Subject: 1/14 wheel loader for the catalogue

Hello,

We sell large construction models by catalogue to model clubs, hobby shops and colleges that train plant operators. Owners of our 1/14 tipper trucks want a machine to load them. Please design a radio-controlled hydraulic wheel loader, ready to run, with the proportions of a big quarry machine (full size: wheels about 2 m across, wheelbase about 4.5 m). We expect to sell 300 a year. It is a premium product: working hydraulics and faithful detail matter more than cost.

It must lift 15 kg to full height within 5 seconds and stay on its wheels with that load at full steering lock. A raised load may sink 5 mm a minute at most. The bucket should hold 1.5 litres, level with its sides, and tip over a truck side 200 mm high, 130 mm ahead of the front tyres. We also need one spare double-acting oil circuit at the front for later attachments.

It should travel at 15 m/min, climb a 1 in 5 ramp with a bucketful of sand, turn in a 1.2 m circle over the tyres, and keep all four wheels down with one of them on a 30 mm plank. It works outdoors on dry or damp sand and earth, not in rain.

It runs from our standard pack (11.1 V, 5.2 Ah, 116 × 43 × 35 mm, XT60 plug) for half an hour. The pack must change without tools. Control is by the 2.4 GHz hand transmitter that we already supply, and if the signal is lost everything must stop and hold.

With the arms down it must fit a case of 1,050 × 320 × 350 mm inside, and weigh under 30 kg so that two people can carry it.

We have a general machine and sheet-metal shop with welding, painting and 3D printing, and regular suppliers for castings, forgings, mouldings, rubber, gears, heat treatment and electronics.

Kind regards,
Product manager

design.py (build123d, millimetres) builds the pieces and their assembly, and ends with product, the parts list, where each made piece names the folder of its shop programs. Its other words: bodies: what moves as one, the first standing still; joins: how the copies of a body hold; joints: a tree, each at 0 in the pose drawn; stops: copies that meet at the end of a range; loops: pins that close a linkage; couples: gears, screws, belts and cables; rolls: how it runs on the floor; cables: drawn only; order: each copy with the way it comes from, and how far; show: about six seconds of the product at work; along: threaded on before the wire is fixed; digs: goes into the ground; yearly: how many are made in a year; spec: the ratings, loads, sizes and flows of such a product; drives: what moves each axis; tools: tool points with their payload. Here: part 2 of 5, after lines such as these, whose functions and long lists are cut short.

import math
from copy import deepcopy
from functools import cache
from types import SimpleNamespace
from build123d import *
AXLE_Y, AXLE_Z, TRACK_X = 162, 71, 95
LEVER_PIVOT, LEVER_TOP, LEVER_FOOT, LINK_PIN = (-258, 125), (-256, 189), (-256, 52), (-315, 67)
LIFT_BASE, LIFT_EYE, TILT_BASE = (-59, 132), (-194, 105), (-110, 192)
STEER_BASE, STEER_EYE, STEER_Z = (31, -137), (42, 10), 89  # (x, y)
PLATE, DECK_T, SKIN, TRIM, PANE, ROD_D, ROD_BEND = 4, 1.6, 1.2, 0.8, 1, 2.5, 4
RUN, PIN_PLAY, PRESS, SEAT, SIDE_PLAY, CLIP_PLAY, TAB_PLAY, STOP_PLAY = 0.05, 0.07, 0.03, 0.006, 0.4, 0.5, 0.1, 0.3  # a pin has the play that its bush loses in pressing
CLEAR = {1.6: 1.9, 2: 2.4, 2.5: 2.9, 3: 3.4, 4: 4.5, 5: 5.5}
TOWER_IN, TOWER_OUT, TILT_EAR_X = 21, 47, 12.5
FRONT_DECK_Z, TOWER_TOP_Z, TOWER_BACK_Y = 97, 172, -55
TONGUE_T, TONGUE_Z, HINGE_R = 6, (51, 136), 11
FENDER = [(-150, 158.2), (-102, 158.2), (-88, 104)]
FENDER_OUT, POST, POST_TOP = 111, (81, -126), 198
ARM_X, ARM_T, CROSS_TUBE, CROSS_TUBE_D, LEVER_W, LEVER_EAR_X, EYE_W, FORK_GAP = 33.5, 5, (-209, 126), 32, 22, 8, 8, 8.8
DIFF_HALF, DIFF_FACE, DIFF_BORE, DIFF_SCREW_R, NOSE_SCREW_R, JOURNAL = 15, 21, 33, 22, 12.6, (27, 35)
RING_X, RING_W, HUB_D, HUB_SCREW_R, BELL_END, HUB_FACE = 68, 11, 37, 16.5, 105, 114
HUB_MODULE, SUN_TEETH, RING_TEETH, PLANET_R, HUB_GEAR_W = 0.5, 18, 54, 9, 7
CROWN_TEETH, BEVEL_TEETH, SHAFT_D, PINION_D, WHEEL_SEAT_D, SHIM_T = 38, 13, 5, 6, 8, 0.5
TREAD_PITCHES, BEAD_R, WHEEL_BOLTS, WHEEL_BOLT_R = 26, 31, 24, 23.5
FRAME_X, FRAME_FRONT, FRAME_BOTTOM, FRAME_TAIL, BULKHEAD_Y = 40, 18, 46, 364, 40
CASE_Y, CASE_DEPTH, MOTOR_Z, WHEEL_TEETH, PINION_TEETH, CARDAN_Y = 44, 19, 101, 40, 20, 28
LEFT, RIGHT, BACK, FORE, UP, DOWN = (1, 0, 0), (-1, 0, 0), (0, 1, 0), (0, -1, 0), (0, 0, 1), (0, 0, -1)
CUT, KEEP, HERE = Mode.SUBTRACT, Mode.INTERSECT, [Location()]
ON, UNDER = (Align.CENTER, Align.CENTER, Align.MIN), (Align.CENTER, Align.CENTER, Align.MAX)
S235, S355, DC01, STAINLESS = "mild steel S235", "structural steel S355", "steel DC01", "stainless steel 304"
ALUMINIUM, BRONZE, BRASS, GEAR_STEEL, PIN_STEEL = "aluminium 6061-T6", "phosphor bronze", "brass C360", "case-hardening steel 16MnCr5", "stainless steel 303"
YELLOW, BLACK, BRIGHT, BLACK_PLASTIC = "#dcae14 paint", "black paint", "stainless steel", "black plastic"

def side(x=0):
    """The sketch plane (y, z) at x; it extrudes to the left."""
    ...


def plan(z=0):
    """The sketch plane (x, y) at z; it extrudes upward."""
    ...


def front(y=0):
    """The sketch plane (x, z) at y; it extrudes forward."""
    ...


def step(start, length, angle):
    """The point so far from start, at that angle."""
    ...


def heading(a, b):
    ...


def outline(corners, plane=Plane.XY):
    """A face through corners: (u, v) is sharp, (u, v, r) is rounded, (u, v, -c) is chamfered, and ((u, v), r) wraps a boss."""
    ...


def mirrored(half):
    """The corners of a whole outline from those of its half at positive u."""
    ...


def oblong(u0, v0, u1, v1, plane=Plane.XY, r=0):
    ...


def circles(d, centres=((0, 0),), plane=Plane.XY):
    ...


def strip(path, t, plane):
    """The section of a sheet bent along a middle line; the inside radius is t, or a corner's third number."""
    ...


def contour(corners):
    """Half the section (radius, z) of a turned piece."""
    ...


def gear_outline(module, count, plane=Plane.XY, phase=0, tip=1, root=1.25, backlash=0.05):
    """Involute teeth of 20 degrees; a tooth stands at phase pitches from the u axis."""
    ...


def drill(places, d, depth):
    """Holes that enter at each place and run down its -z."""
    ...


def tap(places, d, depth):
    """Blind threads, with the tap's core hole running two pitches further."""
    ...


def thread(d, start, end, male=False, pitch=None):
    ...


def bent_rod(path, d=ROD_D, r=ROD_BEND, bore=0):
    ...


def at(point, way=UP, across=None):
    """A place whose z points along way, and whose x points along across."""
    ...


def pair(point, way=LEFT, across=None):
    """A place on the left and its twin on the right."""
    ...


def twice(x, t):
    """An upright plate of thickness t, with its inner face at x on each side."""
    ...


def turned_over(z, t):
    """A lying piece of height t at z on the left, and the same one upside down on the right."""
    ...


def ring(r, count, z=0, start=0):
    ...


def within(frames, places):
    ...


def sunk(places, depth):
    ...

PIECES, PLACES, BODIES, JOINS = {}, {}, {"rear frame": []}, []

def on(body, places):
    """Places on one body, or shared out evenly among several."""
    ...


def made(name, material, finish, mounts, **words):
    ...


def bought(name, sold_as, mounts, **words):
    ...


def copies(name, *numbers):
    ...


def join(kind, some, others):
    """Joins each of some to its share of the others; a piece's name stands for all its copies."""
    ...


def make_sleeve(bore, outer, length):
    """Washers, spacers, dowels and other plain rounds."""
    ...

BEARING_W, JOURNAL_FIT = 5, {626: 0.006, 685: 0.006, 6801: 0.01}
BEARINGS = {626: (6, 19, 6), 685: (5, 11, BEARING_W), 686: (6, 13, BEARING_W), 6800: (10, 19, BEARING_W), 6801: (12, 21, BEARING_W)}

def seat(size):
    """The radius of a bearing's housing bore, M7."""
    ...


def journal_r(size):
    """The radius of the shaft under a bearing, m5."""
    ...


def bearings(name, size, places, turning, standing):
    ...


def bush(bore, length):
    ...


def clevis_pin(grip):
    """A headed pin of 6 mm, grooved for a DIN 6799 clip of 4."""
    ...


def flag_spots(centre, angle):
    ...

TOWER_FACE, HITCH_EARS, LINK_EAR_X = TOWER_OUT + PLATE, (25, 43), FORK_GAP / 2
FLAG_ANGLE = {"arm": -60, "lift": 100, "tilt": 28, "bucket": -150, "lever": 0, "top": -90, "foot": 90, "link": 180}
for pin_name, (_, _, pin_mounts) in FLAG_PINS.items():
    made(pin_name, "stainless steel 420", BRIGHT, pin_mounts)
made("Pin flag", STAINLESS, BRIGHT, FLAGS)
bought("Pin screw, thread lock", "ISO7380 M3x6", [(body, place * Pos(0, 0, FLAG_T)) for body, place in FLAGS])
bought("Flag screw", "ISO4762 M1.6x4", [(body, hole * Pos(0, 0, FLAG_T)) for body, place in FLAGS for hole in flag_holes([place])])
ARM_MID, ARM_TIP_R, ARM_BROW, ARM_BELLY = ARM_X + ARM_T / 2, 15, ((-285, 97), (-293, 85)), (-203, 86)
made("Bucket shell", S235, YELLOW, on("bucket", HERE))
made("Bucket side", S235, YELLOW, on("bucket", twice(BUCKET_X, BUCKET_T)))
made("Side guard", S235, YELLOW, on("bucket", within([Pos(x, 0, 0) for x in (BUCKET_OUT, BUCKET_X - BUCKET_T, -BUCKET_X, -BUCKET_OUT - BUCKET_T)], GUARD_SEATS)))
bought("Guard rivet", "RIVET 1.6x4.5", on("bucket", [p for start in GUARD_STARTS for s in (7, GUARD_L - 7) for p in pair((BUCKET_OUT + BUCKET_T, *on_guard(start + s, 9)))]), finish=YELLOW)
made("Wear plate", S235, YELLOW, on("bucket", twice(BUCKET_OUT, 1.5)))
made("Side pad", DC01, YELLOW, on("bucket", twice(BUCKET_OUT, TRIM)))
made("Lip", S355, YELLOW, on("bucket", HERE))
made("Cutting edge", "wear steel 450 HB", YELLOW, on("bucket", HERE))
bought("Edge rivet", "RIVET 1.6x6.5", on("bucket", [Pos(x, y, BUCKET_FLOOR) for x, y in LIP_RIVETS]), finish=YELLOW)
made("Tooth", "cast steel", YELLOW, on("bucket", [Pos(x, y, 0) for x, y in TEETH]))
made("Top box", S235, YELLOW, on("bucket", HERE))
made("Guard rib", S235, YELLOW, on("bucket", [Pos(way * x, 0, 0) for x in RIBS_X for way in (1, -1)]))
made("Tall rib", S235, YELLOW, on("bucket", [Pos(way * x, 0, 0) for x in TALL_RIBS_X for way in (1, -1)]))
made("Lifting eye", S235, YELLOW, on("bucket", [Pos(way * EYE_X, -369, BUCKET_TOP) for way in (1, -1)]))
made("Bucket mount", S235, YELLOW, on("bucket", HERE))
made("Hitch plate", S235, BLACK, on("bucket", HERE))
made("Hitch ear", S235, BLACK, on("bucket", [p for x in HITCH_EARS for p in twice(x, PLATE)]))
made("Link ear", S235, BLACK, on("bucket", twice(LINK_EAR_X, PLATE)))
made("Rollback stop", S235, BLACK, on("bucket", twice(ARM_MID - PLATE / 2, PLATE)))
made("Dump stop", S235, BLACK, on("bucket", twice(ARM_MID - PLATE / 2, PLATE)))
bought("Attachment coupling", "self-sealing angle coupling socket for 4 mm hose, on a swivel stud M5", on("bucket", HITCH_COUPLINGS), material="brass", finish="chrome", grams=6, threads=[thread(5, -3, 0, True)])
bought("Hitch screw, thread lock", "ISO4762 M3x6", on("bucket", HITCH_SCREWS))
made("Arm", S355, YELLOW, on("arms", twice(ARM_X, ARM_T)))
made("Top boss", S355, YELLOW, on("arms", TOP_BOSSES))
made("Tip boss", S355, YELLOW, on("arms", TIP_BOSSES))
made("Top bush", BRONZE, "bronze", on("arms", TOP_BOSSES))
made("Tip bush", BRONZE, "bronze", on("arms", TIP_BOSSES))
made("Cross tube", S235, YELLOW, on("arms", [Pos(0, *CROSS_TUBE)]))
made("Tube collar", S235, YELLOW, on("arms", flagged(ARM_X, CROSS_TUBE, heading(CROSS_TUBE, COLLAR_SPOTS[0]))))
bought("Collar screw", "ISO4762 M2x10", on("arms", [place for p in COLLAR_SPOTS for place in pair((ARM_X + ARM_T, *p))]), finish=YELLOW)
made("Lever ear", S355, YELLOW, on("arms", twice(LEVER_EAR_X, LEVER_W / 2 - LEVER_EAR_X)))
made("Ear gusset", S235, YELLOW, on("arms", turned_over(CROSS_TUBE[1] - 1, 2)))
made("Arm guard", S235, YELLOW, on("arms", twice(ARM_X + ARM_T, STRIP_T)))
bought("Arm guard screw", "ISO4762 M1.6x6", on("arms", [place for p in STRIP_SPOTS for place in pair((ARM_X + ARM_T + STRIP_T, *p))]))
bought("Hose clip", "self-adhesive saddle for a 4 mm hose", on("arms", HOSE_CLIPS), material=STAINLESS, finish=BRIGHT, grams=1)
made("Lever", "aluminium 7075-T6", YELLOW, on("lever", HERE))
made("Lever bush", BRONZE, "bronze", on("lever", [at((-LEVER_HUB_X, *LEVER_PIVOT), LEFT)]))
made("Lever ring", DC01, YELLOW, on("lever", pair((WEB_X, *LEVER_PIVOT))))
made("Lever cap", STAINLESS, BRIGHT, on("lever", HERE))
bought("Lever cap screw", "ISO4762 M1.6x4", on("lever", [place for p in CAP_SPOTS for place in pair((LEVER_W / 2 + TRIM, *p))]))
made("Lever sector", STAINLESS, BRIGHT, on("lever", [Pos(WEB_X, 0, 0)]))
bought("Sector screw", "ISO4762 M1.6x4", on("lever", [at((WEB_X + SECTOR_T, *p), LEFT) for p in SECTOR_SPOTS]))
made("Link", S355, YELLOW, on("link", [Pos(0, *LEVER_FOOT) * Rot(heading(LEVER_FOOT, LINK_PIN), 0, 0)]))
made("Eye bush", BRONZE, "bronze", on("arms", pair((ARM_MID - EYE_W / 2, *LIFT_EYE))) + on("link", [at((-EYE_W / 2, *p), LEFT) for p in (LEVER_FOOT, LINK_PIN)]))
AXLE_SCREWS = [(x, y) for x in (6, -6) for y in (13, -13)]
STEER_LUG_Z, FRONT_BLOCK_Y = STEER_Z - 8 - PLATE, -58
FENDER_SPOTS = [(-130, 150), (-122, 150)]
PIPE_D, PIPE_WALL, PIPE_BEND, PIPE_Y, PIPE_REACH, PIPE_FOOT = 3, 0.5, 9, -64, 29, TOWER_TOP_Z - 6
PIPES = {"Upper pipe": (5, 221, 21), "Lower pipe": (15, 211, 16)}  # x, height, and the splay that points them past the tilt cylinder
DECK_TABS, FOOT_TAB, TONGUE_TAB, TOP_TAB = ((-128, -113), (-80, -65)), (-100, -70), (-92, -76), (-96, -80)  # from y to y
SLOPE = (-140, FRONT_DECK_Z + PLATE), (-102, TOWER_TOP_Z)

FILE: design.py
@cache
def make_tower_front():
    with BuildPart() as plate:
        extrude(oblong(-TOWER_IN, 0, TOWER_IN, math.dist(*SLOPE) - 2), 2)
    return plate.part


@cache
def make_tilt_ear():
    foot, eye = TOWER_TOP_Z + PLATE, (-87, 206)
    with BuildPart() as ear:
        extrude(outline([(SLOPE[1][0], foot), (-72, foot), (-76, 196), (eye, 6), (-98, 203.5), (-106, 204, 8), (TILT_BASE, 9)], side()), PLATE)
        extrude(oblong(TOP_TAB[0], TOWER_TOP_Z, TOP_TAB[1], foot, side()), PLATE)
        for d, spots in ((6, [TILT_BASE]), (5, [eye]), (3.2, [(-90, 190), (-84, 184)]), (1.6, flag_spots(TILT_BASE, FLAG_ANGLE["tilt"]))):
            extrude(circles(d, spots, side()), PLATE, mode=CUT)
    return ear.part


@cache
def make_base_lug():
    with BuildPart() as lug:
        extrude(outline([(TOWER_OUT, -142), (TOWER_OUT, -122), (STEER_BASE, 7)]), PLATE)
        extrude(circles(6, [STEER_BASE]), PLATE, mode=CUT)
    return lug.part


def pipe_path(name):
    return [(0, 0, PIPE_FOOT), (0, 0, PIPES[name][1]), (0, -PIPE_REACH, PIPES[name][1])]


@cache
def make_pipe(name):
    return bent_rod(pipe_path(name), PIPE_D, PIPE_BEND, PIPE_D - 2 * PIPE_WALL)


@cache
def make_hose_union():
    with BuildPart() as union:
        revolve(contour([(PIPE_D / 2, -5), (2.6, -5), (2.6, 4, -0.5), (1, 4), (1, 0), (PIPE_D / 2, 0)]), Axis.Z)
        with BuildSketch(plan(-4)):
            RegularPolygon(2.75, 6, major_radius=False)
            Circle(2, mode=CUT)
        extrude(amount=3)
    return union.part


FENDER_FALL = heading(*FENDER[1:])
FENDER_TOP, POST_W, POST_WALL, POST_SCREWS = FENDER[0][1] + DECK_T / 2, 6, 1, [(x, y) for x in (-5.2, 5.2) for y in (-5.2, 5.2)]
FENDER_MID, FENDER_HALF = (TOWER_FACE + FENDER_OUT) / 2, (FENDER_OUT - TOWER_FACE) / 2
FLAP_SEAT = at((0, *step(FENDER[2], DECK_T / 2, FENDER_FALL + 90)), (0, *step((0, 0), 1, FENDER_FALL + 90)))
FLAP_SCREWS, GROMMET_SEAT = [Pos(x, -4, 0) for x in (-25, 0, 25)], FLAP_SEAT * Pos(0, -48, 0)


def under_fender(down):
    """A point of the fender's inner face, so far down its slope."""
    return step(step(FENDER[1], down, FENDER_FALL), DECK_T / 2, FENDER_FALL - 90)


@cache
def make_front_fender():
    with BuildPart() as fender:
        extrude(strip(FENDER, DECK_T, side()), FENDER_HALF, both=True)
        extrude(circles(1.6, [(x, POST[1] + y) for x, y in POST_SCREWS], plan(FENDER_TOP)), -DECK_T, mode=CUT)
        extrude(circles(4, [(0, POST[1])], plan(FENDER_TOP)), -DECK_T, mode=CUT)
        drill(within([FLAP_SEAT], FLAP_SCREWS), 1.6, DECK_T)
        drill([GROMMET_SEAT], 4, DECK_T)  # lamp leads
    return fender.part


@cache
def make_fender_bracket():
    top = FENDER_TOP - DECK_T
    with BuildPart() as bracket:
        extrude(outline([(-137, top), (-105, top), under_fender(3), under_fender(45), (-137, 143, 3)], side()), 1.5)
        extrude(circles(CLEAR[2.5], FENDER_SPOTS, side()), 1.5, mode=CUT)
    return bracket.part


@cache
def make_fender_gusset():
    top = FENDER_TOP - DECK_T
    with BuildPart() as gusset:
        extrude(outline([(-132, top), (-105, top), under_fender(3), under_fender(38), (-99, 121), (-112, top - 4, 5), (-132, top - 2)], side()), SKIN)
    return gusset.part


@cache
def make_mud_flap():
    with BuildPart() as flap:
        extrude(oblong(1 - FENDER_HALF, -8, FENDER_HALF - 1, 30, r=1), 1)
        drill(sunk(FLAP_SCREWS, -1), CLEAR[1.6], 1)
    return flap.part


@cache
def make_post_foot():
    with BuildPart() as foot:
        extrude(oblong(-7.5, -7.5, 7.5, 7.5, r=1.5), SKIN)
        extrude(circles(4), SKIN, mode=CUT)
        extrude(circles(CLEAR[1.6], POST_SCREWS), SKIN, mode=CUT)
    return foot.part


@cache
def make_lamp_post():
    with BuildPart() as post:
        Box(POST_W, POST_W, POST_TOP - FENDER_TOP - SKIN, align=ON)
        Box(POST_W - 2 * POST_WALL, POST_W - 2 * POST_WALL, POST_TOP, align=ON, mode=CUT)
    return post.part


@cache
def make_grommet():
    with BuildPart() as grommet:
        revolve(contour([(1.4, 0.8), (2.7, 0.8, -0.3), (2.7, 0), (2, 0), (2, -DECK_T), (2.7, -DECK_T), (2.7, -DECK_T - 0.8, -0.3), (1.4, -DECK_T - 0.8)]), Axis.Z)
    return grommet.part


LED_W, LED_H, LED_T = 7, 6, 1.5
HEADLAMP_SEATS = [at((x, -5, 6), FORE) for x in (-10, 0, 10)]


def lamp_seat(places):
    """A recess for an LED module at each place, with a hole for its leads."""
    for place in places:
        extrude(oblong(-LED_W / 2 - 0.2, -LED_H / 2 - 0.2, LED_W / 2 + 0.2, LED_H / 2 + 0.2, Plane(place)), 3, mode=CUT)
    drill(places, 2, 7)


@cache
def make_led():
    with BuildPart() as led:
        extrude(oblong(-LED_W / 2, -LED_H / 2, LED_W / 2, LED_H / 2, r=1), LED_T)
    return led.part


@cache
def make_headlamp():
    with BuildPart() as lamp:
        extrude(oblong(-6.5, -1.5, 5, 13, side(), -1.2), 16.5, both=True)
        extrude(oblong(-14, -8.5, 14, -4, plan(-1.5)), 1.2)
        extrude(oblong(-POST_W / 2 - 0.15, -POST_W / 2 - 0.15, POST_W / 2 + 0.15, POST_W / 2 + 0.15), -2, mode=CUT)
        extrude(oblong(-14, -2, 14, 3.5, plan(2)), 9, mode=CUT)
        extrude(oblong(-2, -2, 2, 2), 3, mode=CUT)
        lamp_seat(HEADLAMP_SEATS)
    return lamp.part


FENDERS = [Pos(way * FENDER_MID, 0, 0) for way in (1, -1)]
POSTS = [Pos(way * POST[0], POST[1], FENDER_TOP) for way in (1, -1)]
HEADLAMPS = sunk(POSTS, FENDER_TOP - POST_TOP)
made("Tower plate", S235, YELLOW, on("front frame", twice(TOWER_OUT, PLATE)))
made("Inner plate", S235, YELLOW, on("front frame", twice(TOWER_IN, PLATE)))
made("Front deck", S235, YELLOW, on("front frame", [Pos(0, 0, FRONT_DECK_Z)]))
made("Lower tongue", S235, YELLOW, on("front frame", [Pos(0, 0, TONGUE_Z[0])]))
made("Upper tongue", S235, YELLOW, on("front frame", [Pos(0, 0, TONGUE_Z[1])]))
made("Hinge bush", BRONZE, "bronze", on("front frame", [p for z in TONGUE_Z for p in (at((0, 0, z), DOWN), at((0, 0, z + TONGUE_T)))]))
made("Tower top", S235, YELLOW, on("front frame", [Pos(0, 0, TOWER_TOP_Z)]))
made("Tower front", S235, YELLOW, on("front frame", [Pos(0, *SLOPE[0]) * Rot(heading(*SLOPE), 0, 0)]))
made("Tilt ear", S235, YELLOW, on("front frame", twice(TILT_EAR_X, PLATE)))
made("Base lug", S235, YELLOW, on("front frame", turned_over(STEER_LUG_Z, PLATE)))
for pipe_name, (pipe_x, _, splay) in PIPES.items():
    made(pipe_name, STAINLESS, BRIGHT, on("front frame", [Pos(way * pipe_x, PIPE_Y, 0) * Rot(0, 0, way * splay) for way in (1, -1)]))
    join("glue", pipe_name, "Tower top")
UNIONS = [pipe * at(pipe_path(name)[end], way, across) for end, way, across in ((-1, FORE, UP), (0, DOWN, BACK)) for name in PIPES for pipe in PLACES[name]]
bought("Hose union", "hose union, 3 mm pipe to 4 mm hose", on("front frame", UNIONS), material="brass", finish="chrome", grams=1)
made("Front fender", DC01, YELLOW, on("front frame", FENDERS))
made("Fender bracket", DC01, YELLOW, on("front frame", twice(TOWER_FACE, 1.5)))
made("Fender gusset", DC01, YELLOW, on("front frame", twice(FENDER_OUT - 4, SKIN)))
bought("Fender screw", "ISO7380 M2.5x5", on("front frame", [place for p in FENDER_SPOTS for place in pair((TOWER_FACE + 1.5, *p))]))
made("Mud flap", "rubber NR", "black rubber", on("front frame", within(FENDERS, [FLAP_SEAT])))
bought("Flap screw", "ISO4762 M1.6x3", on("front frame", sunk(within(PLACES["Mud flap"], FLAP_SCREWS), -1)))
made("Post foot", DC01, BLACK, on("front frame", POSTS))
made("Lamp post", S235, BLACK, on("front frame", sunk(POSTS, -SKIN)))
bought("Post screw", "ISO4762 M1.6x3", on("front frame", within(POSTS, [Pos(x, y, SKIN) for x, y in POST_SCREWS])))
bought("Fender grommet", "grommet for a 4 mm hole in 1.6 mm sheet", on("front frame", within(FENDERS, [GROMMET_SEAT])), material="rubber EPDM", finish="black rubber", grams=0.1)
bought("Post sleeve", "silicone cable sleeve 3 x 4, 42 long", on("front frame", sunk(POSTS, 2.8)), material="silicone", finish="black rubber", grams=0.3)
made("Headlamp housing", "PA12", BLACK_PLASTIC, on("front frame", HEADLAMPS))
WHITE_LED = dict(sold_as="LED lamp module, white, 3 V 20 mA", material="PC", finish="white plastic", grams=0.2)
bought("Headlamp LED", mounts=on("front frame", within(HEADLAMPS[:1], HEADLAMP_SEATS[:2]) + within(HEADLAMPS[1:], HEADLAMP_SEATS[1:])), **WHITE_LED)
bought("Marker LED", "LED lamp module, red, 2 V 20 mA", on("front frame", [HEADLAMPS[0] * HEADLAMP_SEATS[2], HEADLAMPS[1] * HEADLAMP_SEATS[0]]), material="PC", finish="#e0203a plastic", grams=0.2)
for part, base in (("Tower plate", "Front deck"), ("Inner plate", "Front deck"), ("Tower plate", "Lower tongue"), ("Inner plate", "Upper tongue"), ("Inner plate", "Tower top"), ("Inner plate", "Tower front"),
                   ("Tilt ear", "Tower top"), ("Base lug", "Tower plate"), ("Fender bracket", "Front fender"), ("Fender gusset", "Front fender"), ("Lamp post", "Post foot")):
    join("weld", part, base)
join("press", "Hinge bush", copies("Lower tongue") + copies("Upper tongue"))
join("crimp", "Hose union", 2 * (copies("Upper pipe") + copies("Lower pipe")))  # a ferrule that the union's nut draws tight
for part, base in (("Headlamp housing", "Lamp post"), ("Headlamp LED", "Headlamp housing"), ("Marker LED", "Headlamp housing"), ("Post sleeve", "Lamp post")):
    join("glue", part, base)

# ---------------------------------------------------------------- Cylinders

OIL_BAR, BARREL_FLOOR, BASE_PORT, HEAD_L, HEAD_PORT, FINE, RELIEF, SEAL_W, SEAL_DEPTH = 35, 15, 10.5, 13, 4, 0.5, 1.2, 2, 1.25
TILT_RELIEF_BAR, TILT_FLANGE, TILT_FLANGE_T, TILT_SCREWS, CLAMP_AT, CLAMP_X = 45, 29, 6, ring(12.6, 8, start=22.5), 68, 17.5
OIL_ROOM, ROD_SEAL_AT, WIPER_AT, WIPER_W = 5, 7.7, 10.8, 1.4
ROD_STUD, ROD_NECK, LEAD_IN = 6.8, 1.4, (0.25, 0.7)
LIFT = SimpleNamespace(name="Lift", bore=18, outer=21, rod=8, tail=8, pin_hole=8, piston=8, piston_at=16, mouth=101, spigot=11.2, end=18, length=math.dist(LIFT_BASE, LIFT_EYE))  # the piston lands on the spigot at full lift
TILT = SimpleNamespace(name="Tilt", bore=21, outer=24, rod=8, tail=8, pin_hole=8, piston=8, piston_at=40, mouth=84, spigot=5, end=12, length=math.dist(TILT_BASE, LEVER_TOP))
STEER = SimpleNamespace(name="Steering", bore=12, outer=15, rod=6, tail=6.5, pin_hole=6, piston=6.5, piston_at=47, mouth=90, spigot=10, end=12, length=math.dist(STEER_BASE, STEER_EYE))
CYLINDERS = {c.name: c for c in (LIFT, TILT, STEER)}
LIFT.places = pair((ARM_MID, *LIFT_BASE), (0, *step((0, 0), 1, heading(LIFT_BASE, LIFT_EYE))), LEFT)[:1]
LIFT.places.append(Pos(-2 * ARM_MID, 0, 0) * LIFT.places[0])
TILT.places = [at((0, *TILT_BASE), (0, *step((0, 0), 1, heading(TILT_BASE, LEVER_TOP))), RIGHT)]
STEER.places = [at((way * STEER_BASE[0], STEER_BASE[1], STEER_Z), (way * (STEER_EYE[0] - STEER_BASE[0]), STEER_EYE[1] - STEER_BASE[1], 0), (0, 0, -way)) for way in (1, -1)]
LIFT.sides, TILT.sides, STEER.sides = ["left lift", "right lift"], ["tilt"], ["left steering", "right steering"]


def head_r(c):
    return (TILT_FLANGE if c is TILT else c.outer) / 2


def port(r, z, toward):
    """The seat of an elbow on the flat of a round of radius r; its hose end points toward +z or -z."""
    return at((0, r - 1, z), BACK, (0, 0, toward))


def port_flat(r, z0, z1, way=1):
    extrude(oblong(way * (r - 1), z0, way * (r + 1), z1, side()), r, both=True, mode=CUT)


BLEED_PORT = Rot(0, 0, 180) * port(head_r(TILT), HEAD_PORT, 1)


def seal_groove(r, z, depth, width=SEAL_W):
    return [(r, z), (r + depth, z), (r + depth, z + width), (r, z + width)]


@cache
def make_barrel(name):
    c = CYLINDERS[name]
    r, b = c.outer / 2, c.bore / 2
    if c is TILT:
        mouth = [(r, c.mouth - TILT_FLANGE_T), (head_r(c), c.mouth - TILT_FLANGE_T, -0.3), (head_r(c), c.mouth), (b, c.mouth, -0.6)]
    else:
        mouth = [(r, c.mouth), (b + FINE, c.mouth), (b + FINE, c.mouth - 5), (b + 0.6, c.mouth - 5), (b + 0.6, c.mouth - 5 - RELIEF), (b + LEAD_IN[0], c.mouth - 5 - RELIEF), (b, c.mouth - 5 - RELIEF - LEAD_IN[1])]
    with BuildPart() as barrel:
        revolve(contour([(0, -c.tail), (r, -c.tail, -1.5), *mouth, (b, BARREL_FLOOR + 0.6), (b - 0.15, BARREL_FLOOR + 0.6), (b - 0.15, BARREL_FLOOR), (b / 2 + 0.25, BARREL_FLOOR), (b / 2 + 0.25, BASE_PORT - 3), (0, BASE_PORT - 3)]), Axis.Z)
        port_flat(r, BASE_PORT - 4.5, BASE_PORT + 4.5)
        drill([port(r, BASE_PORT, 1)], 5, r - 1)
        extrude(circles(c.pin_hole, plane=side()), r, both=True, mode=CUT)
        if c is TILT:
            tap(sunk(TILT_SCREWS, -c.mouth), 1.6, 4)
    return barrel.part


@cache
def make_gland(name):
    c = CYLINDERS[name]
    r, nose, oil, guide = head_r(c), (c.bore - RUN) / 2, c.rod / 2 + 0.75, (c.rod + RUN) / 2
    neck = [(nose, 0)] if c is TILT else [(nose, -5), (c.bore / 2 + FINE, -5), (c.bore / 2 + FINE, -RELIEF), (nose, -RELIEF), (nose, 0)]
    with BuildPart() as gland:
        revolve(contour([(oil, -c.spigot), (nose, -c.spigot, -0.3), *seal_groove(nose, 1 - c.spigot, c.bore / 2 - SEAL_DEPTH - nose), *neck, (r, 0), (r, HEAD_L, -0.6), (guide, HEAD_L),
                         *seal_groove(guide, WIPER_AT, SEAL_DEPTH - RUN / 2, WIPER_W)[::-1], *seal_groove(guide, ROD_SEAL_AT, SEAL_DEPTH - RUN / 2)[::-1], (guide, OIL_ROOM), (oil, OIL_ROOM)]), Axis.Z)
        port_flat(r, -1, HEAD_PORT + 4.5)
        drill([port(r, HEAD_PORT, 1)], 5, r - 1)
        if c is TILT:
            drill(sunk(TILT_SCREWS, -HEAD_L), CLEAR[1.6], HEAD_L)
            port_flat(r, -1, HEAD_PORT + 4.5, -1)
            drill([BLEED_PORT], 5, r - 1)
    return gland.part


@cache
def make_piston(name):
    c = CYLINDERS[name]
    r = c.bore / 2 - 0.04
    with BuildPart() as piston:
        revolve(contour([(2.5, 0), (r, 0, -0.3), *seal_groove(r, (c.piston - SEAL_W) / 2, c.bore / 2 - SEAL_DEPTH - r), (r, c.piston, -0.3), (2.5, c.piston)]), Axis.Z)
    return piston.part


@cache
def make_wiper(rod):
    """Its lip faces outward and scrapes the rod before the seal."""
    with BuildPart() as wiper:
        revolve(contour([(rod / 2 + 0.3, 0), (rod / 2 + SEAL_DEPTH, 0), (rod / 2 + SEAL_DEPTH, WIPER_W), (rod / 2 - 0.1, WIPER_W)]), Axis.Z)
    return wiper.part


def rod_length(c):
    return round(c.length - c.end - c.piston_at - c.piston, 2)


@cache
def make_rod(name):
    c = CYLINDERS[name]
    length, inner = rod_length(c), 0.1 - c.piston
    with BuildPart() as rod:
        revolve(contour([(0, inner), (2.5, inner, -0.5), (2.5, -ROD_NECK), (1.9, -ROD_NECK), (1.9, 0), (c.rod / 2, 0, -0.2), (c.rod / 2, length, -0.2),
                         (1.9, length), (1.9, length + ROD_NECK), (2.5, length + ROD_NECK), (2.5, length + ROD_STUD, -0.5), (0, length + ROD_STUD)]), Axis.Z)
    return rod.part


@cache
def make_rod_eye():
    with BuildPart() as eye:
        extrude(outline([((0, 0), 7), (-4.5, -8, 3.2), (-4.5, -TILT.end), (4.5, -TILT.end), (4.5, -8, 3.2)], side()), EYE_W / 2, both=True)
        extrude(circles(8, plane=side()), EYE_W, both=True, mode=CUT)
        drill([at((0, 0, -TILT.end), DOWN)], 5, TILT.end)
    return eye.part


FORK_W, FORK_THROAT, CLIP_AT = FORK_GAP + 2 * PLATE, 11, CLIP_PLAY + 0.75


@cache
def make_rod_fork():
    with BuildPart() as fork:
        extrude(outline([((0, 0), 5.5), (-5.5, -LIFT.end), (5.5, -LIFT.end)], side()), FORK_W / 2, both=True)
        extrude(oblong(-FORK_GAP / 2, -FORK_THROAT, FORK_GAP / 2, 10, front()), 8, both=True, mode=CUT)
        extrude(circles(6, plane=side()), FORK_W, both=True, mode=CUT)
        drill([at((0, 0, -LIFT.end), DOWN)], 5, LIFT.end - FORK_THROAT)
    return fork.part


@cache
def make_pipe_clamp():
    with BuildPart() as clamp:
        with BuildSketch():
            Circle(TILT.outer / 2 + 1.6)
            SlotCenterToCenter(2 * CLAMP_X, 8)
            Circle(TILT.outer / 2 + 0.1, mode=CUT)
            with Locations((CLAMP_X, 0), (-CLAMP_X, 0)):
                Circle(2.55, mode=CUT)
        extrude(amount=3)
    return clamp.part


def hex_nut(z, across, height):
    with BuildSketch(plan(z)) as sketch:
        RegularPolygon(across / 2, 6, major_radius=False, rotation=30)
    extrude(sketch.sketch, height)


@cache
def make_elbow(hose_d=4):
    axis = hose_d / 2 + 2
    with BuildPart() as elbow:
        hex_nut(0, hose_d + 3, hose_d + 3)
        Cylinder(2.5, 3, align=UNDER)
        extrude(circles(hose_d + 2, [(0, axis)], side()), 11)
        extrude(circles(hose_d / 2, [(0, axis)], side()), 11, mode=CUT)
        extrude(circles(hose_d / 2, plane=plan(-3)), axis + 3 + hose_d / 4, mode=CUT)
    return elbow.part


@cache
def make_nipple(hose_d=4):
    with BuildPart() as nipple:
        hex_nut(0, hose_d + 3, 3)
        revolve(contour([(0, -3), (2.5, -3), (2.5, 3), (hose_d / 2 + 1, 3), (hose_d / 2 + 1, 9, -0.5), (0, 9)]), Axis.Z)
        drill([Pos(0, 0, 9)], hose_d / 2, 12)
    return nipple.part


@cache
def make_bleed_plug():
    with BuildPart() as plug:
        hex_nut(0, 7, 4)
        revolve(contour([(0, -3), (2.5, -3), (2.5, 4), (1.5, 4), (1.5, 7, -0.4), (0, 7)]), Axis.Z)
    return plug.part


make_base_bush, make_clevis_pin, make_long_clevis_pin = cache(lambda: bush(6, 19)), cache(lambda: clevis_pin(FORK_W)), cache(lambda: clevis_pin(FRONT_DECK_Z + PLATE - STEER_LUG_Z))
ELBOW = "swivel elbow fitting M5 with sealing ring, for 4 mm hose"  # its stud is screwed home, and its body then turns to the hose
for c in CYLINDERS.values():
    barrels, rods = [f"{s} barrel" for s in c.sides], [f"{s} rod" for s in c.sides]
    glands, pistons = within(c.places, [Pos(0, 0, c.mouth) * Rot(0, 0, 90 * (c is TILT))]), sunk(c.places, -c.piston_at)
    gland_thread = [] if c is TILT else [thread(c.bore + 2 * FINE, -5, -RELIEF, True, FINE)]
    barrel_thread = [] if c is TILT else [thread(c.bore + 2 * FINE, c.mouth, c.mouth - 5, False, FINE)]
    made(f"{c.name} barrel", "steel C45", BLACK, on(barrels, c.places), threads=barrel_thread)
    made(f"{c.name} gland", BRASS, BLACK, on(barrels, glands), threads=gland_thread)
    made(f"{c.name} piston", BRASS, "brass", on(rods, pistons), threads=[thread(5, 0, c.piston)])
    made(f"{c.name} rod", PIN_STEEL, BRIGHT, on(rods, sunk(pistons, -c.piston)), threads=[thread(5, 0.1 - c.piston, -ROD_NECK, True), thread(5, rod_length(c) + ROD_STUD, rod_length(c) + ROD_NECK, True)])
    bought(f"{c.name} piston seal", f"ORING {c.bore - 3}x1.5", on(rods, sunk(pistons, -c.piston / 2)), material="rubber NBR")
    bought(f"{c.name} gland seal", f"ORING {c.bore - 3}x1.5", on(barrels, sunk(glands, c.spigot - 1 - SEAL_W / 2)), material="rubber NBR")
    bought(f"{c.name} rod seal", f"ORING {c.rod}x1.5", on(barrels, sunk(glands, -ROD_SEAL_AT - SEAL_W / 2)), material="rubber NBR")
    bought(f"{c.name} wiper", f"rod wiper {c.rod} x {c.rod + 2 * SEAL_DEPTH} x {WIPER_W}", on(barrels, sunk(glands, -WIPER_AT)), material="rubber NBR", finish="black rubber", grams=0.05)
    c.base_ports, c.head_ports = within(c.places, [port(c.outer / 2, BASE_PORT, -1 if c is LIFT else 1)]), within(glands, [port(head_r(c), HEAD_PORT, 1 if c is STEER else -1)])
    c.ends = on(rods, sunk(c.places, -c.length))
    bought(f"{c.name} elbow", ELBOW, on(barrels, c.base_ports) + on(barrels, c.head_ports), material="brass", finish="chrome", grams=3, threads=[thread(5, -3, 0, True)])
made("Rod eye", STAINLESS, BRIGHT, TILT.ends + STEER.ends, threads=[thread(5, -TILT.end, -4)])
made("Rod eye bush", BRONZE, "bronze", [(body, p * at((-EYE_W / 2, 0, 0), LEFT)) for body, p in TILT.ends + STEER.ends], folder="eye_bush")
made("Rod fork", PIN_STEEL, BRIGHT, LIFT.ends, threads=[thread(5, -LIFT.end, -FORK_THROAT)])
made("Base bush", BRONZE, "bronze", on(["left lift barrel", "right lift barrel", "tilt barrel"], within(LIFT.places + TILT.places, [at((-9.5, 0, 0), LEFT)])))
bought("Gland screw", "ISO4762 M1.6x16", on("tilt barrel", within(TILT.places, sunk(TILT_SCREWS, -TILT.mouth - HEAD_L))))
bought("Bleed plug", "bleed screw M5 with sealing ring", on("tilt barrel", within(PLACES["Tilt gland"], [BLEED_PORT])), material="brass", finish="chrome", grams=2, threads=[thread(5, -3, 0, True)])
made("Pipe clamp", STAINLESS, BRIGHT, on("tilt barrel", sunk(TILT.places, -CLAMP_AT)))
bought("Clamp sleeve", "silicone cable sleeve 4 x 5, 5 long", on("tilt barrel", within(TILT.places, [Pos(-CLAMP_X, 0, CLAMP_AT - 1)])), material="silicone", finish="black rubber", grams=0.1)
FORK_PINS, EYE_PINS, BASE_PINS = pair((ARM_MID + FORK_W / 2, *LIFT_EYE), LEFT, FORE), pair((*STEER_EYE, STEER_Z + FORK_W / 2), UP, BACK), pair((*STEER_BASE, FRONT_DECK_Z + PLATE), UP, FORE)
made("Clevis pin", PIN_STEEL, BRIGHT, on(["left lift rod", "right lift rod"], FORK_PINS) + on("rear frame", EYE_PINS))
made("Long clevis pin", PIN_STEEL, BRIGHT, on("front frame", BASE_PINS))
bought("Pin clip", "DIN6799 4", on(["left lift rod", "right lift rod"], sunk(FORK_PINS, FORK_W + CLIP_AT)) + on("rear frame", sunk(EYE_PINS, FORK_W + CLIP_AT))
       + on("front frame", sunk(BASE_PINS, FRONT_DECK_Z + PLATE - STEER_LUG_Z + CLIP_AT)))
join("press", "Rod eye bush", "Rod eye")
join("press", "Base bush", copies("Lift barrel") + copies("Tilt barrel"))
join("glue", "Pipe clamp", "Tilt barrel")
join("glue", "Clamp sleeve", "Pipe clamp")
# Removable thread sealant locks and seals pistons, eyes and forks on their rods; the screwed glands, which seal on their O-rings, are clocked in it too
RAMS = [copy for name in CYLINDERS for copy in copies(f"{name} rod")]
join("glue", [copy for name in CYLINDERS for copy in copies(f"{name} piston")], RAMS)
join("glue", copies("Rod fork") + copies("Rod eye"), RAMS)

# ---------------------------------------------------------------- Axles and wheels

AXLES = [Pos(0, -AXLE_Y, AXLE_Z), Pos(0, AXLE_Y, AXLE_Z) * Rot(0, 0, 180)]  # +y points to the hinge
ENDS = within(AXLES, pair((0, 0, 0), LEFT, BACK))  # +z points outboard
NOSES, TAILS = (within(AXLES, [at((0, 0, 0), way)]) for way in (BACK, FORE))
CARRIERS, DIFFS, SHAFTS = ["front frame", "rear axle"], ["front differential", "rear differential"], ["front shaft", "rear shaft"]
WHEELS = ["front left wheel", "front right wheel", "rear right wheel", "rear left wheel"]
PLANETS = [f"{wheel} planet {k}" for wheel in WHEELS for k in (1, 2, 3)]
HALVES = [f"{wheel} half shaft" for wheel in WHEELS]
DIFF_SCREWS, NOSE_SCREWS, HUB_SCREWS, COVER_SCREWS = ring(DIFF_SCREW_R, 4, start=45), ring(NOSE_SCREW_R, 4, start=45), ring(HUB_SCREW_R, 6, start=30), ring(14.2, 6)
RING_SEAT, RING_PILOT, GEAR_X, CARRIER_X, SQUARE = 1.5, 30, RING_X + 2, RING_X + 9.5, 8
HUB_BEARINGS, HUB_FLOOR, NOSE_BEARINGS, NOSE_PILOT, NOSE_BORE, CAGE_HUB = (83, 100), 111, (17, 30), 21, 11, DIFF_HALF - 3
YOKE_L, YOKE_SEAT, JOINT_PITCH, JOINT_SLIDE = 15, 7.5, 10, 8
JOINT_AT = JOURNAL[1] + SHIM_T + YOKE_L  # the cross of the universal joint on each pinion
HALF_SHAFT, PLANET_TEETH, PLANET_PIN_HOLE = (5, GEAR_X + HUB_GEAR_W), (RING_TEETH - SUN_TEETH) // 2, 2.98


def flat(z0, z1, d=SHAFT_D):
    """A flat of 0.5 on the +y side of a shaft along z."""
    extrude(oblong(d / 2 - 0.5, z0, d, z1, side()), d, both=True, mode=CUT)


def flatted_hole(z0, z1, way=1, d=SHAFT_D, play=RUN):
    with BuildSketch(plan(z0)) as sketch:
        Circle((d + play) / 2)
        with Locations((0, way * (d - 0.5 + play / 2))):
            Rectangle(d, d, mode=CUT)
    extrude(sketch.sketch, z1 - z0, mode=CUT)


@cache
def make_diff_housing():
    top = FRONT_DECK_Z - AXLE_Z
    with BuildPart() as housing:
        extrude(outline(mirrored([(DIFF_FACE, -DIFF_FACE, 4), (DIFF_FACE, top, 4)]), side()), DIFF_HALF, both=True)
        extrude(circles(DIFF_BORE, plane=side()), DIFF_HALF, both=True, mode=CUT)
        tap(within(pair((DIFF_HALF, 0, 0), LEFT, BACK), DIFF_SCREWS), 2.5, 5)
        drill([at((0, DIFF_FACE, 0), BACK)], NOSE_PILOT, 2 * DIFF_FACE)
        drill(within([at((0, DIFF_FACE, 0), BACK), at((0, -DIFF_FACE, 0), FORE)], NOSE_SCREWS), 2.5, 12)
        tap([Pos(x, y, top) for x, y in AXLE_SCREWS], 4, 7.5)
    return housing.part


@cache
def make_axle_tube():
    pilot, inner, outer = CAGE_HUB, (DIFF_BORE - RUN) / 2, (RING_PILOT - RUN) / 2
    end = RING_X + RING_SEAT - 0.1
    with BuildPart() as tube:
        revolve(contour([(seat(6800), pilot, -0.3), (inner, pilot, -0.4), (inner, DIFF_HALF), (25.5, DIFF_HALF), (25.5, DIFF_HALF + PLATE, -0.5), (12, DIFF_HALF + PLATE), (12, RING_X - PLATE), (HUB_D / 2 + 0.5, RING_X - PLATE, -0.5),
                         (HUB_D / 2 + 0.5, RING_X), (outer, RING_X), (outer, end, -0.3), (seat(685), end, -0.3), (seat(685), end - BEARING_W), (4, end - BEARING_W), (4, pilot + BEARING_W + 1), (7, pilot + BEARING_W + 1), (7, pilot + BEARING_W), (seat(6800), pilot + BEARING_W)]), Axis.Z)
        drill(sunk(DIFF_SCREWS, -DIFF_HALF - PLATE), CLEAR[2.5], PLATE)
        drill(sunk(HUB_SCREWS, -RING_X), 2, PLATE)
    return tube.part


def journal(bore, start):
    """A flanged stub on a face of the housing; the rear axle rocks on its end."""
    pilot, r = (NOSE_PILOT - RUN) / 2, (16 - PIN_PLAY) / 2
    with BuildPart() as stub:
        revolve(contour([(pilot, start, -0.3), (pilot, DIFF_FACE), (14.8, DIFF_FACE), (14.8, DIFF_FACE + 3), (10, DIFF_FACE + 3), (10, JOURNAL[0] - 0.1), (r, JOURNAL[0] - 0.1), (r, JOURNAL[1], -0.5), *bore]), Axis.Z)
        drill(sunk(NOSE_SCREWS, -DIFF_FACE - 3), CLEAR[2.5], 3)
    return stub.part


NOSE_SHOULDERS = NOSE_BEARINGS[0] + BEARINGS[626][2], NOSE_BEARINGS[1]
make_pinion_carrier = cache(lambda: journal([(seat(686), JOURNAL[1], -0.3), (seat(686), NOSE_SHOULDERS[1]), (NOSE_BORE / 2, NOSE_SHOULDERS[1]), (NOSE_BORE / 2, NOSE_SHOULDERS[0]), (seat(626), NOSE_SHOULDERS[0]),
                                             (seat(626), NOSE_BEARINGS[0], -0.3)], NOSE_BEARINGS[0]))
make_trunnion_stub = cache(lambda: journal([(0, JOURNAL[1]), (0, DIFF_FACE - 2.5)], DIFF_FACE - 2.5))


@cache
def make_differential_cover():
    pilot, inner = (NOSE_PILOT - RUN) / 2, DIFF_FACE - 2.5
    with BuildPart() as cover:
        revolve(contour([(0, inner), (pilot, inner, -0.3), (pilot, DIFF_FACE), (14.8, DIFF_FACE), (14.8, DIFF_FACE + 3), (9.4, DIFF_FACE + 3), (6, DIFF_FACE + 5), (0, DIFF_FACE + 5)]), Axis.Z)
        drill(sunk(NOSE_SCREWS, -DIFF_FACE - 3), CLEAR[2.5], 3)
    return cover.part

@cache
def make_differential():
    """Crown wheel and cage. The teeth of the bought bevel set are not drawn."""
    end, shoulder = CAGE_HUB + BEARING_W, CAGE_HUB - SHIM_T
    with BuildPart() as cage:
        revolve(contour([(3.8, -end), (5, -end), (5, -shoulder), (6.4, -shoulder), (6.4, -9), (10, -9, -1), (10, 4), (11, 4), (15.4, 5.6), (15.4, 9), (6.4, 9), (6.4, shoulder), (5, shoulder), (5, end), (3.8, end),
                         (3.8, 7.5), (8, 7.5), (8, -7.5), (3.8, -7.5)]), Axis.Z)
        extrude(circles(3, plane=side()), 10, both=True, mode=CUT)
    return cage.part


@cache
def make_side_gear():
    end = CAGE_HUB + BEARING_W
    with BuildPart() as gear:
        revolve(contour([(0, 3.5), (3.4, 3.5), (5.9, 6), (5.9, 7.4), (3.75, 7.4), (3.75, end), (0, end)]), Axis.Z)
        flatted_hole(HALF_SHAFT[0] - 0.3, end)
    return gear.part


@cache
def make_spider():
    """The cage's cross pin with its two bevel wheels."""
    with BuildPart() as spider:
        revolve(outline(mirrored([(3.5, 1.5), (3.5, 3.4), (5.5, 5.4), (5.5, 1.5), (9.8, 1.5), (9.8, 0)])), Axis.X)
    return spider.part


@cache
def make_bevel_pinion():
    shoulder, end = NOSE_BEARINGS[0] - SHIM_T, JOINT_AT - YOKE_SEAT
    with BuildPart() as pinion:
        revolve(contour([(0, 11), (3.6, 11), (5.2, 15.4), (4, 16), (4, shoulder), (journal_r(626), shoulder), (journal_r(626), JOURNAL[1]), (PINION_D / 2, JOURNAL[1]), (PINION_D / 2, end, -0.3), (0, end)]), Axis.Z)
        flat(JOURNAL[1], end, PINION_D)
    return pinion.part


SPUR_Y, SPUR_W, SPUR_L, SHAFT_START = CASE_Y + 7, 6, 10.6, CARDAN_Y + YOKE_SEAT
HALF_SHAFT_L, FRONT_SHAFT_L = HALF_SHAFT[1] - HALF_SHAFT[0], AXLE_Y - JOINT_AT - YOKE_SEAT - SHAFT_START
OUTPUT_SHAFT_L, WHEEL_SEAT = FRONT_SHAFT_L - JOINT_PITCH - JOINT_SLIDE, (SPUR_Y - SHAFT_START, SPUR_Y + SPUR_L - SHAFT_START)
SHAFT_FLATS = {  # the last flat ends with the shaft
    "Half shaft": [(0, 13), (HALF_SHAFT_L - HUB_GEAR_W, HALF_SHAFT_L)],
    "Front shaft": [(0, 8), (FRONT_SHAFT_L - 8, FRONT_SHAFT_L)],
    "Output shaft": [(0, 8), (OUTPUT_SHAFT_L - JOINT_SLIDE - 8, OUTPUT_SHAFT_L)],
}
PASS_D, SHAFT_SEATS = 4.98, {"Half shaft": (59, 65), "Front shaft": (15.5, 21.5), "Output shaft": (9, 33)}  # bearings slide up to the raised seat
OUTPUT_SHOULDERS = CASE_Y + 1 + BEARING_W + 0.1 - SHAFT_START, CASE_Y + CASE_DEPTH - 0.1 - SHAFT_START


@cache
def make_shaft(name):
    r, length, (first, last) = PASS_D / 2, SHAFT_FLATS[name][-1][1], SHAFT_SEATS[name]
    with BuildPart() as bar:
        revolve(contour([(0, 0), (r, 0, -0.3), (r, first), (journal_r(685), first), (journal_r(685), last), (r, last), (r, length, -0.3), (0, length)]), Axis.Z)
        for start, end in SHAFT_FLATS[name]:
            flat(start, end)
    return bar.part


@cache
def make_output_shaft():
    """Between its bearings it is thicker, with a flat that the transfer wheel's D-bore drives."""
    with BuildPart() as shaft:
        add(make_shaft("Output shaft"))
        for d, (start, end) in ((6.8, OUTPUT_SHOULDERS), (WHEEL_SEAT_D, WHEEL_SEAT)):
            extrude(circles(d, plane=plan(start)), end - start)
        flat(*WHEEL_SEAT, WHEEL_SEAT_D)
    return shaft.part


@cache
def make_sun_gear():
    with BuildPart() as sun:
        extrude(gear_outline(HUB_MODULE, SUN_TEETH), HUB_GEAR_W)
        flatted_hole(0, HUB_GEAR_W)
    return sun.part


@cache
def make_planet_gear():
    with BuildPart() as planet:
        extrude(gear_outline(HUB_MODULE, PLANET_TEETH), HUB_GEAR_W)
        extrude(circles(3 + RUN), HUB_GEAR_W, mode=CUT)
    return planet.part


def ring_teeth():
    return gear_outline(HUB_MODULE, RING_TEETH, phase=0.5, tip=1.25, root=0.8, backlash=-0.05)


@cache
def make_ring_gear():
    with BuildPart() as gear:
        revolve(contour([(RING_PILOT / 2, 0), (HUB_D / 2 + 0.5, 0), (HUB_D / 2 + 0.5, RING_W), (RING_PILOT / 2, RING_W), (RING_PILOT / 2, RING_W - RING_SEAT), (10, RING_W - RING_SEAT), (10, RING_SEAT), (RING_PILOT / 2, RING_SEAT)]), Axis.Z)
        extrude(ring_teeth(), RING_W, mode=CUT)
        drill(sunk(HUB_SCREWS, -RING_W), 2.2, RING_W)
    return gear.part


@cache
def make_hub_bell():
    face, pilot, (first, second) = RING_X + RING_W, (RING_PILOT - RUN) / 2, HUB_BEARINGS
    with BuildPart() as bell:
        revolve(contour([(13, face - 1.4), (pilot, face - 1.4, -0.3), (pilot, face), (HUB_D / 2 + 0.5, face), (HUB_D / 2 + 0.5, face + 5, -0.4), (13.5, face + 5), (13.5, BELL_END, -0.4), (seat(6801), BELL_END, -0.3),
                         (seat(6801), second), (9, second), (9, first + BEARING_W), (seat(6801), first + BEARING_W), (seat(6801), first - 1, -0.3), (13, first - 1)]), Axis.Z)
        drill(sunk(HUB_SCREWS, -face - 5), CLEAR[2], 5)
    return bell.part


@cache
def make_hub_spacer():
    """It takes the centre screw's pull from one inner ring to the other, past the balls."""
    return make_sleeve(12.1, 14.6, HUB_BEARINGS[1] - HUB_BEARINGS[0] - BEARING_W)


@cache
def make_planet_carrier():
    end = HUB_FLOOR - 0.2
    with BuildPart() as carrier:
        revolve(contour([(0, CARRIER_X), (12.4, CARRIER_X, -0.3), (12.4, CARRIER_X + 4, -0.3), (7.3, CARRIER_X + 4), (7.3, HUB_BEARINGS[0]), (journal_r(6801), HUB_BEARINGS[0]), (journal_r(6801), end), (0, end)]), Axis.Z)
        with BuildSketch(plan(BELL_END - 0.3)):
            Circle(7)
            Rectangle(SQUARE - RUN, SQUARE - RUN, mode=CUT)
        extrude(amount=7, mode=CUT)
        tap([Pos(0, 0, end)], 4, 8)
        drill(ring(PLANET_R, 3, CARRIER_X + 4), PLANET_PIN_HOLE, 4)
    return carrier.part


@cache
def make_wheel_hub():
    with BuildPart() as hub:
        revolve(contour([(0, BELL_END), (7.3, BELL_END), (7.3, BELL_END + 1), (27, BELL_END + 1, -0.5), (27, HUB_FACE, -0.3), (20.3, HUB_FACE), (18.3, HUB_FLOOR), (0, HUB_FLOOR)]), Axis.Z)
        extrude(oblong(-SQUARE / 2, -SQUARE / 2, SQUARE / 2, SQUARE / 2, plan(BELL_END)), 10, mode=CUT)
        drill(ring(WHEEL_BOLT_R, WHEEL_BOLTS, HUB_FACE), 1.6, HUB_FACE - BELL_END)
        drill(sunk(COVER_SCREWS, -HUB_FLOOR), 1.6, HUB_FLOOR - BELL_END)
    return hub.part


COVER_T, COVER_RECESS = 4.5, 12.5
HUB_WASHER_D, HUB_WASHER_T = 12, 1  # ISO 7093, large series: it bridges the hub's square hole


@cache
def make_hub_cover():
    with BuildPart() as cover:
        revolve(contour([(COVER_RECESS / 2, 0), (17, 0), (17, COVER_T, -0.6), (0, COVER_T), (0, 3.4), (COVER_RECESS / 2, 3.4)]), Axis.Z)
        drill(sunk(COVER_SCREWS, -COVER_T), CLEAR[1.6], COVER_T)
        drill(sunk(COVER_SCREWS, -COVER_T), 3.3, 1.5)
        drill([Pos(8, 0, COVER_T), Pos(-4, 7, COVER_T)], 2, 1)
    return cover.part


BEAD_Z, DISC_Z = 22, HUB_FACE - TRACK_X


@cache
def make_rim():
    with BuildPart() as rim:
        revolve(contour([(28, -BEAD_Z - 2), (BEAD_R + 1, -BEAD_Z - 2, -0.4), (BEAD_R + 1, -BEAD_Z), (BEAD_R, -BEAD_Z), (BEAD_R, BEAD_Z), (36, BEAD_Z), (36, BEAD_Z + 4.5, -1), (32, BEAD_Z + 4.5), (31, BEAD_Z + 3),
                         (28.5, BEAD_Z + 3), (26.5, DISC_Z + 3), (20.5, DISC_Z + 3, -0.5), (20.5, DISC_Z), (27.05, DISC_Z), (27.05, DISC_Z - 3), (28, DISC_Z - 4)]), Axis.Z)
        drill(ring(WHEEL_BOLT_R, WHEEL_BOLTS, DISC_Z + 3), CLEAR[1.6], 3)
    return rim.part


@cache
def make_valve_guard():
    with BuildPart() as guard:
        extrude(oblong(28.7, -5, 30.8, 5, r=0.8), 2)
    return guard.part


TYRE_WALL = 2.2
CARCASS = [(BEAD_R, BEAD_Z), (36.3, BEAD_Z), (37, 25.5), (44, 28), (54, 28.6), (54.4, 29), (55.4, 29), (55.8, 28.5), (64, 27.2), (66.6, 17), (67.6, 8)]
CHAMBER = [(BEAD_R, BEAD_Z - TYRE_WALL), (38.2, BEAD_Z - TYRE_WALL), (38.9, 23.8), (44.4, 25.8), (54.5, 26.4), (62.2, 25.2), (64.4, 16.6), (65.4, 7.9)]
LUG_ROOT = [(66.8, 8), (65.8, 17), (63.2, 26.2), (61, 26.6)]
CROWN = [(61, 28.4), (67, 27.8), (70, 17), (AXLE_Z, 8)]
Z_BLOCK, SHOULDER_BLOCK = [(3.3, 14.2), (11.2, 6), (1.2, -4.8), (2.8, -7.2)], [(-11.8, 30), (-11.8, 18), (-5.15, 10.5), (1.5, 18), (1.5, 30)]


def both_halves(half):
    return [*half, *((r, -z) for r, z in reversed(half))]


@cache
def tread_blocks():
    """One pitch of tread: a Z block between two pointed shoulder blocks."""
    turned = lambda corners: [(-s, -z) for s, z in corners]
    with BuildPart() as pitch:
        for corners in (Z_BLOCK + turned(Z_BLOCK), SHOULDER_BLOCK, turned(SHOULDER_BLOCK)):
            extrude(outline(corners, side(55)), 20)
        revolve(contour([*both_halves(CROWN), *both_halves(LUG_ROOT[::-1])[::-1]]).rotate(Axis.Z, -30), Axis.Z, 60, mode=KEEP)
    return pitch.part


@cache
def make_tyre():
    with BuildPart() as tyre:
        revolve(contour([*both_halves(CARCASS), *both_halves(CHAMBER)[::-1]]), Axis.Z)
        add([deepcopy(tread_blocks()).rotate(Axis.Z, 360 * k / TREAD_PITCHES) for k in range(TREAD_PITCHES)])
    return tyre.part


@cache
def make_tyre_foam():
    with BuildPart() as foam:
        revolve(oblong(BEAD_R + 0.3, 2.4 - BEAD_Z, 63, BEAD_Z - 2.4, Plane.XZ), Axis.Z)
    return foam.part


made("Differential housing", ALUMINIUM, YELLOW, on(CARRIERS, AXLES))
made("Axle tube", ALUMINIUM, YELLOW, on(CARRIERS, ENDS))
bought("Axle tube screw", "ISO4762 M2.5x8", on(CARRIERS, within(ENDS, sunk(DIFF_SCREWS, -DIFF_HALF - PLATE))))
made("Pinion carrier", PIN_STEEL, BRIGHT, on(CARRIERS, NOSES))
made("Trunnion stub", PIN_STEEL, BRIGHT, on("rear axle", TAILS[1:]))
made("Differential cover", ALUMINIUM, YELLOW, on("front frame", TAILS[:1]))
bought("Nose screw", "ISO4762 M2.5x8", on(CARRIERS * 2, within(NOSES + TAILS, sunk(NOSE_SCREWS, -DIFF_FACE - 3))))
# Each axle's bevel set is bought lapped as a pair; shims, chosen at assembly, set its mesh
DIFF_UNIT = f"bevel reducer set {CROWN_TEETH}:{BEVEL_TEETH} with open differential, hardened"
bought("Differential", DIFF_UNIT, on(DIFFS, ENDS[::2]), material="steel", finish="blackened steel", grams=48)
bought("Spider", DIFF_UNIT, on(DIFFS, ENDS[::2]), material="steel", finish="blackened steel", grams=3)
bought("Side gear", DIFF_UNIT, on(HALVES, ENDS), material="steel", finish="blackened steel", grams=4)
bought("Bevel pinion", DIFF_UNIT, on(SHAFTS, NOSES), material="steel", finish="blackened steel", grams=8)
bought("Crown shim", "shim 10.1 x 12.8 x 0.5", on(DIFFS, sunk(ENDS, SHIM_T - CAGE_HUB)), material="steel", finish="steel", grams=0.2)
bought("Pinion shim", "shim 6.1 x 8 x 0.5", on(SHAFTS, within(NOSES, [Pos(0, 0, z) for z in (NOSE_BEARINGS[0] - SHIM_T, JOURNAL[1])])), material="steel", finish="steel", grams=0.1)
bearings("Differential bearing", 6800, sunk(ENDS, -CAGE_HUB), DIFFS, CARRIERS)
bearings("Pinion bearing", 626, sunk(NOSES, -NOSE_BEARINGS[0]), SHAFTS, CARRIERS)
bearings("Nose bearing", 686, sunk(NOSES, -NOSE_BEARINGS[1]), SHAFTS, CARRIERS)
bearings("Sun bearing", 685, sunk(ENDS, BEARING_W + 0.1 - RING_X - RING_SEAT), HALVES, CARRIERS)
bearings("Wheel bearing", 6801, within(ENDS, [Pos(0, 0, z) for z in HUB_BEARINGS]), WHEELS, CARRIERS)
made("Hub spacer", PIN_STEEL, BRIGHT, on(WHEELS, sunk(ENDS, -HUB_BEARINGS[0] - BEARING_W)))
made("Half shaft", "alloy steel 42CrMo4", "steel", on(HALVES, sunk(ENDS, -HALF_SHAFT[0])))
made("Sun gear", GEAR_STEEL, "steel", on(HALVES, sunk(ENDS, -GEAR_X)))
made("Planet gear", GEAR_STEEL, "steel", on(PLANETS, within(ENDS, [Rot(0, 0, 120 * k) * Pos(PLANET_R, 0, GEAR_X) * Rot(0, 0, 10) for k in range(3)])))
bought("Planet pin", "hardened dowel pin ISO 8734, 3 m6 x 10", on(WHEELS, within(ENDS, ring(PLANET_R, 3, CARRIER_X - 6.5))), material="bearing steel 100Cr6", finish="steel", grams=0.55)
made("Ring gear", GEAR_STEEL, "blackened steel", on(CARRIERS, sunk(ENDS, -RING_X)))
made("Planet carrier", "alloy steel 42CrMo4", "steel", on(WHEELS, ENDS))
made("Hub bell", ALUMINIUM, "aluminium", on(CARRIERS, ENDS))
bought("Hub screw", "ISO4762 M2x20", on(CARRIERS, within(ENDS, sunk(HUB_SCREWS, -RING_X - RING_W - 5))))
made("Wheel hub", ALUMINIUM, YELLOW, on(WHEELS, ENDS))
bought("Hub washer", "large washer ISO 7093 M4, 4.3 x 12 x 1", on(WHEELS, sunk(ENDS, -HUB_FLOOR)), material="steel", finish="zinc steel", grams=0.8)
bought("Hub centre screw, thread lock", "ISO7380 M4x8", on(WHEELS, sunk(ENDS, -HUB_FLOOR - HUB_WASHER_T)))
made("Hub cover", ALUMINIUM, YELLOW, on(WHEELS, sunk(ENDS, -HUB_FLOOR)))
bought("Hub cover screw", "ISO4762 M1.6x6", on(WHEELS, within(ENDS, sunk(COVER_SCREWS, 1.5 - HUB_FLOOR - COVER_T))), finish=YELLOW)
made("Rim", ALUMINIUM, YELLOW, on(WHEELS, sunk(ENDS, -TRACK_X)))
made("Valve guard", "acrylic", BLACK_PLASTIC, on(WHEELS, within(ENDS, [Rot(0, 0, 205) * Pos(0, 0, TRACK_X + BEAD_Z + 3)])))
made("Tyre", "rubber NR", "black rubber", on(WHEELS, sunk(ENDS, -TRACK_X)))
bought("Tyre foam", "firm foam tyre insert 126 x 62 x 40", on(WHEELS, sunk(ENDS, -TRACK_X)), material="foam", finish="grey foam", grams=45)
bought("Wheel bolt", "ISO4762 M1.6x6", on(WHEELS, within(ENDS, ring(WHEEL_BOLT_R, WHEEL_BOLTS, HUB_FACE + 3))), finish="brass")
bought("Axle screw, thread lock", "ISO4762 M4x10", on("front frame", [Pos(x, y - AXLE_Y, FRONT_DECK_Z + PLATE) for x, y in AXLE_SCREWS]))
for part, base in (("Differential bearing inner ring", "Differential"), ("Differential bearing outer ring", "Axle tube"), ("Pinion bearing inner ring", "Bevel pinion"), ("Pinion bearing outer ring", "Pinion carrier"),
                   ("Nose bearing inner ring", "Bevel pinion"), ("Nose bearing outer ring", "Pinion carrier"),
                   ("Sun bearing inner ring", "Half shaft"), ("Sun bearing outer ring", "Axle tube"), ("Wheel bearing inner ring", "Planet carrier"), ("Wheel bearing outer ring", "Hub bell"), ("Planet pin", "Planet carrier")):
    join("press", part, base)
for part, base in (("Sun gear", "Half shaft"), ("Tyre", "Rim"), ("Valve guard", "Rim")):
    join("glue", part, base)

# ---------------------------------------------------------------- Transfer case and shafts

CASE_BACK, CASE_LID, CASE_FLOOR, MOTOR_SHAFT_D = CASE_Y + CASE_DEPTH, 6, 6, 6
CASE_SCREWS, MOTOR_SCREWS = [(x, z) for x in (20, -20) for z in (54, 92)], [(x, MOTOR_Z) for x in (12.5, -12.5)]  # 540 motor face: two M3 on 25
ALONG, AHEAD = at((0, 0, AXLE_Z), BACK, LEFT), at((0, 0, AXLE_Z), FORE, RIGHT)  # +z along the shaft line, flats down
YOKE_SCREW = at((5.5, 0, 11.5), LEFT)
MOTOR_AXIS = at((0, 0, MOTOR_Z), BACK, RIGHT)


def case_outline(y):
    return outline(mirrored([(25, FRAME_BOTTOM, 5), (25, 100, 10), (17, MOTOR_Z + 18, 10)]), front(y))


def case_room(y, play=0):
    return outline([((0, AXLE_Z), 22 - play), (13.5 - play, 91, 6), ((0, MOTOR_Z), 12.5 - play), (play - 13.5, 91, 6)], front(y))


@cache
def make_transfer_case():
    with BuildPart() as case:
        extrude(case_outline(CASE_BACK), CASE_DEPTH)
        extrude(case_room(CASE_BACK), CASE_DEPTH - CASE_FLOOR, mode=CUT)
        drill([at((0, CASE_Y + CASE_FLOOR, AXLE_Z), BACK)], 2 * seat(685), BEARING_W)
        drill([at((0, CASE_Y + CASE_FLOOR, AXLE_Z), BACK)], 8, CASE_FLOOR)
        tap([at((x, y, z), way) for x, z in CASE_SCREWS for y, way in ((CASE_Y, FORE), (CASE_BACK, BACK))], 3, 7)
    return case.part


@cache
def make_case_cover():
    back = CASE_BACK + CASE_LID
    with BuildPart() as cover:
        extrude(case_outline(back), CASE_LID)
        extrude(case_room(CASE_BACK, RUN), 1)
        drill([at((0, CASE_BACK - 1, AXLE_Z), FORE)], 2 * seat(685), BEARING_W + 1)
        for d, spots in ((8, [(0, AXLE_Z)]), (13, [(0, MOTOR_Z)]), (CLEAR[3], CASE_SCREWS + MOTOR_SCREWS)):
            extrude(circles(d, spots, front(back)), CASE_LID + 1, mode=CUT)
        drill([at((x, CASE_BACK - 1, z), FORE) for x, z in MOTOR_SCREWS], 6, 4.2)
    return cover.part


def spur_gear(count, bore, phase):
    """Module 1. Its D-bore carries the torque, and a set screw in the hub keeps it from sliding; z = 0 is the front of the teeth."""
    with BuildPart() as gear:
        extrude(gear_outline(1, count, phase=phase, backlash=0.08), SPUR_W)
        extrude(circles(bore + 7), SPUR_L)
        flatted_hole(0, SPUR_L, d=bore, play=PIN_PLAY)
        drill([at((0, bore / 2 + 3.5, SPUR_W + 2.4), BACK)], 3, 7)
    return gear.part


make_transfer_wheel, make_motor_pinion = cache(lambda: spur_gear(WHEEL_TEETH, WHEEL_SEAT_D, 0)), cache(lambda: spur_gear(PINION_TEETH, MOTOR_SHAFT_D, 0.5))
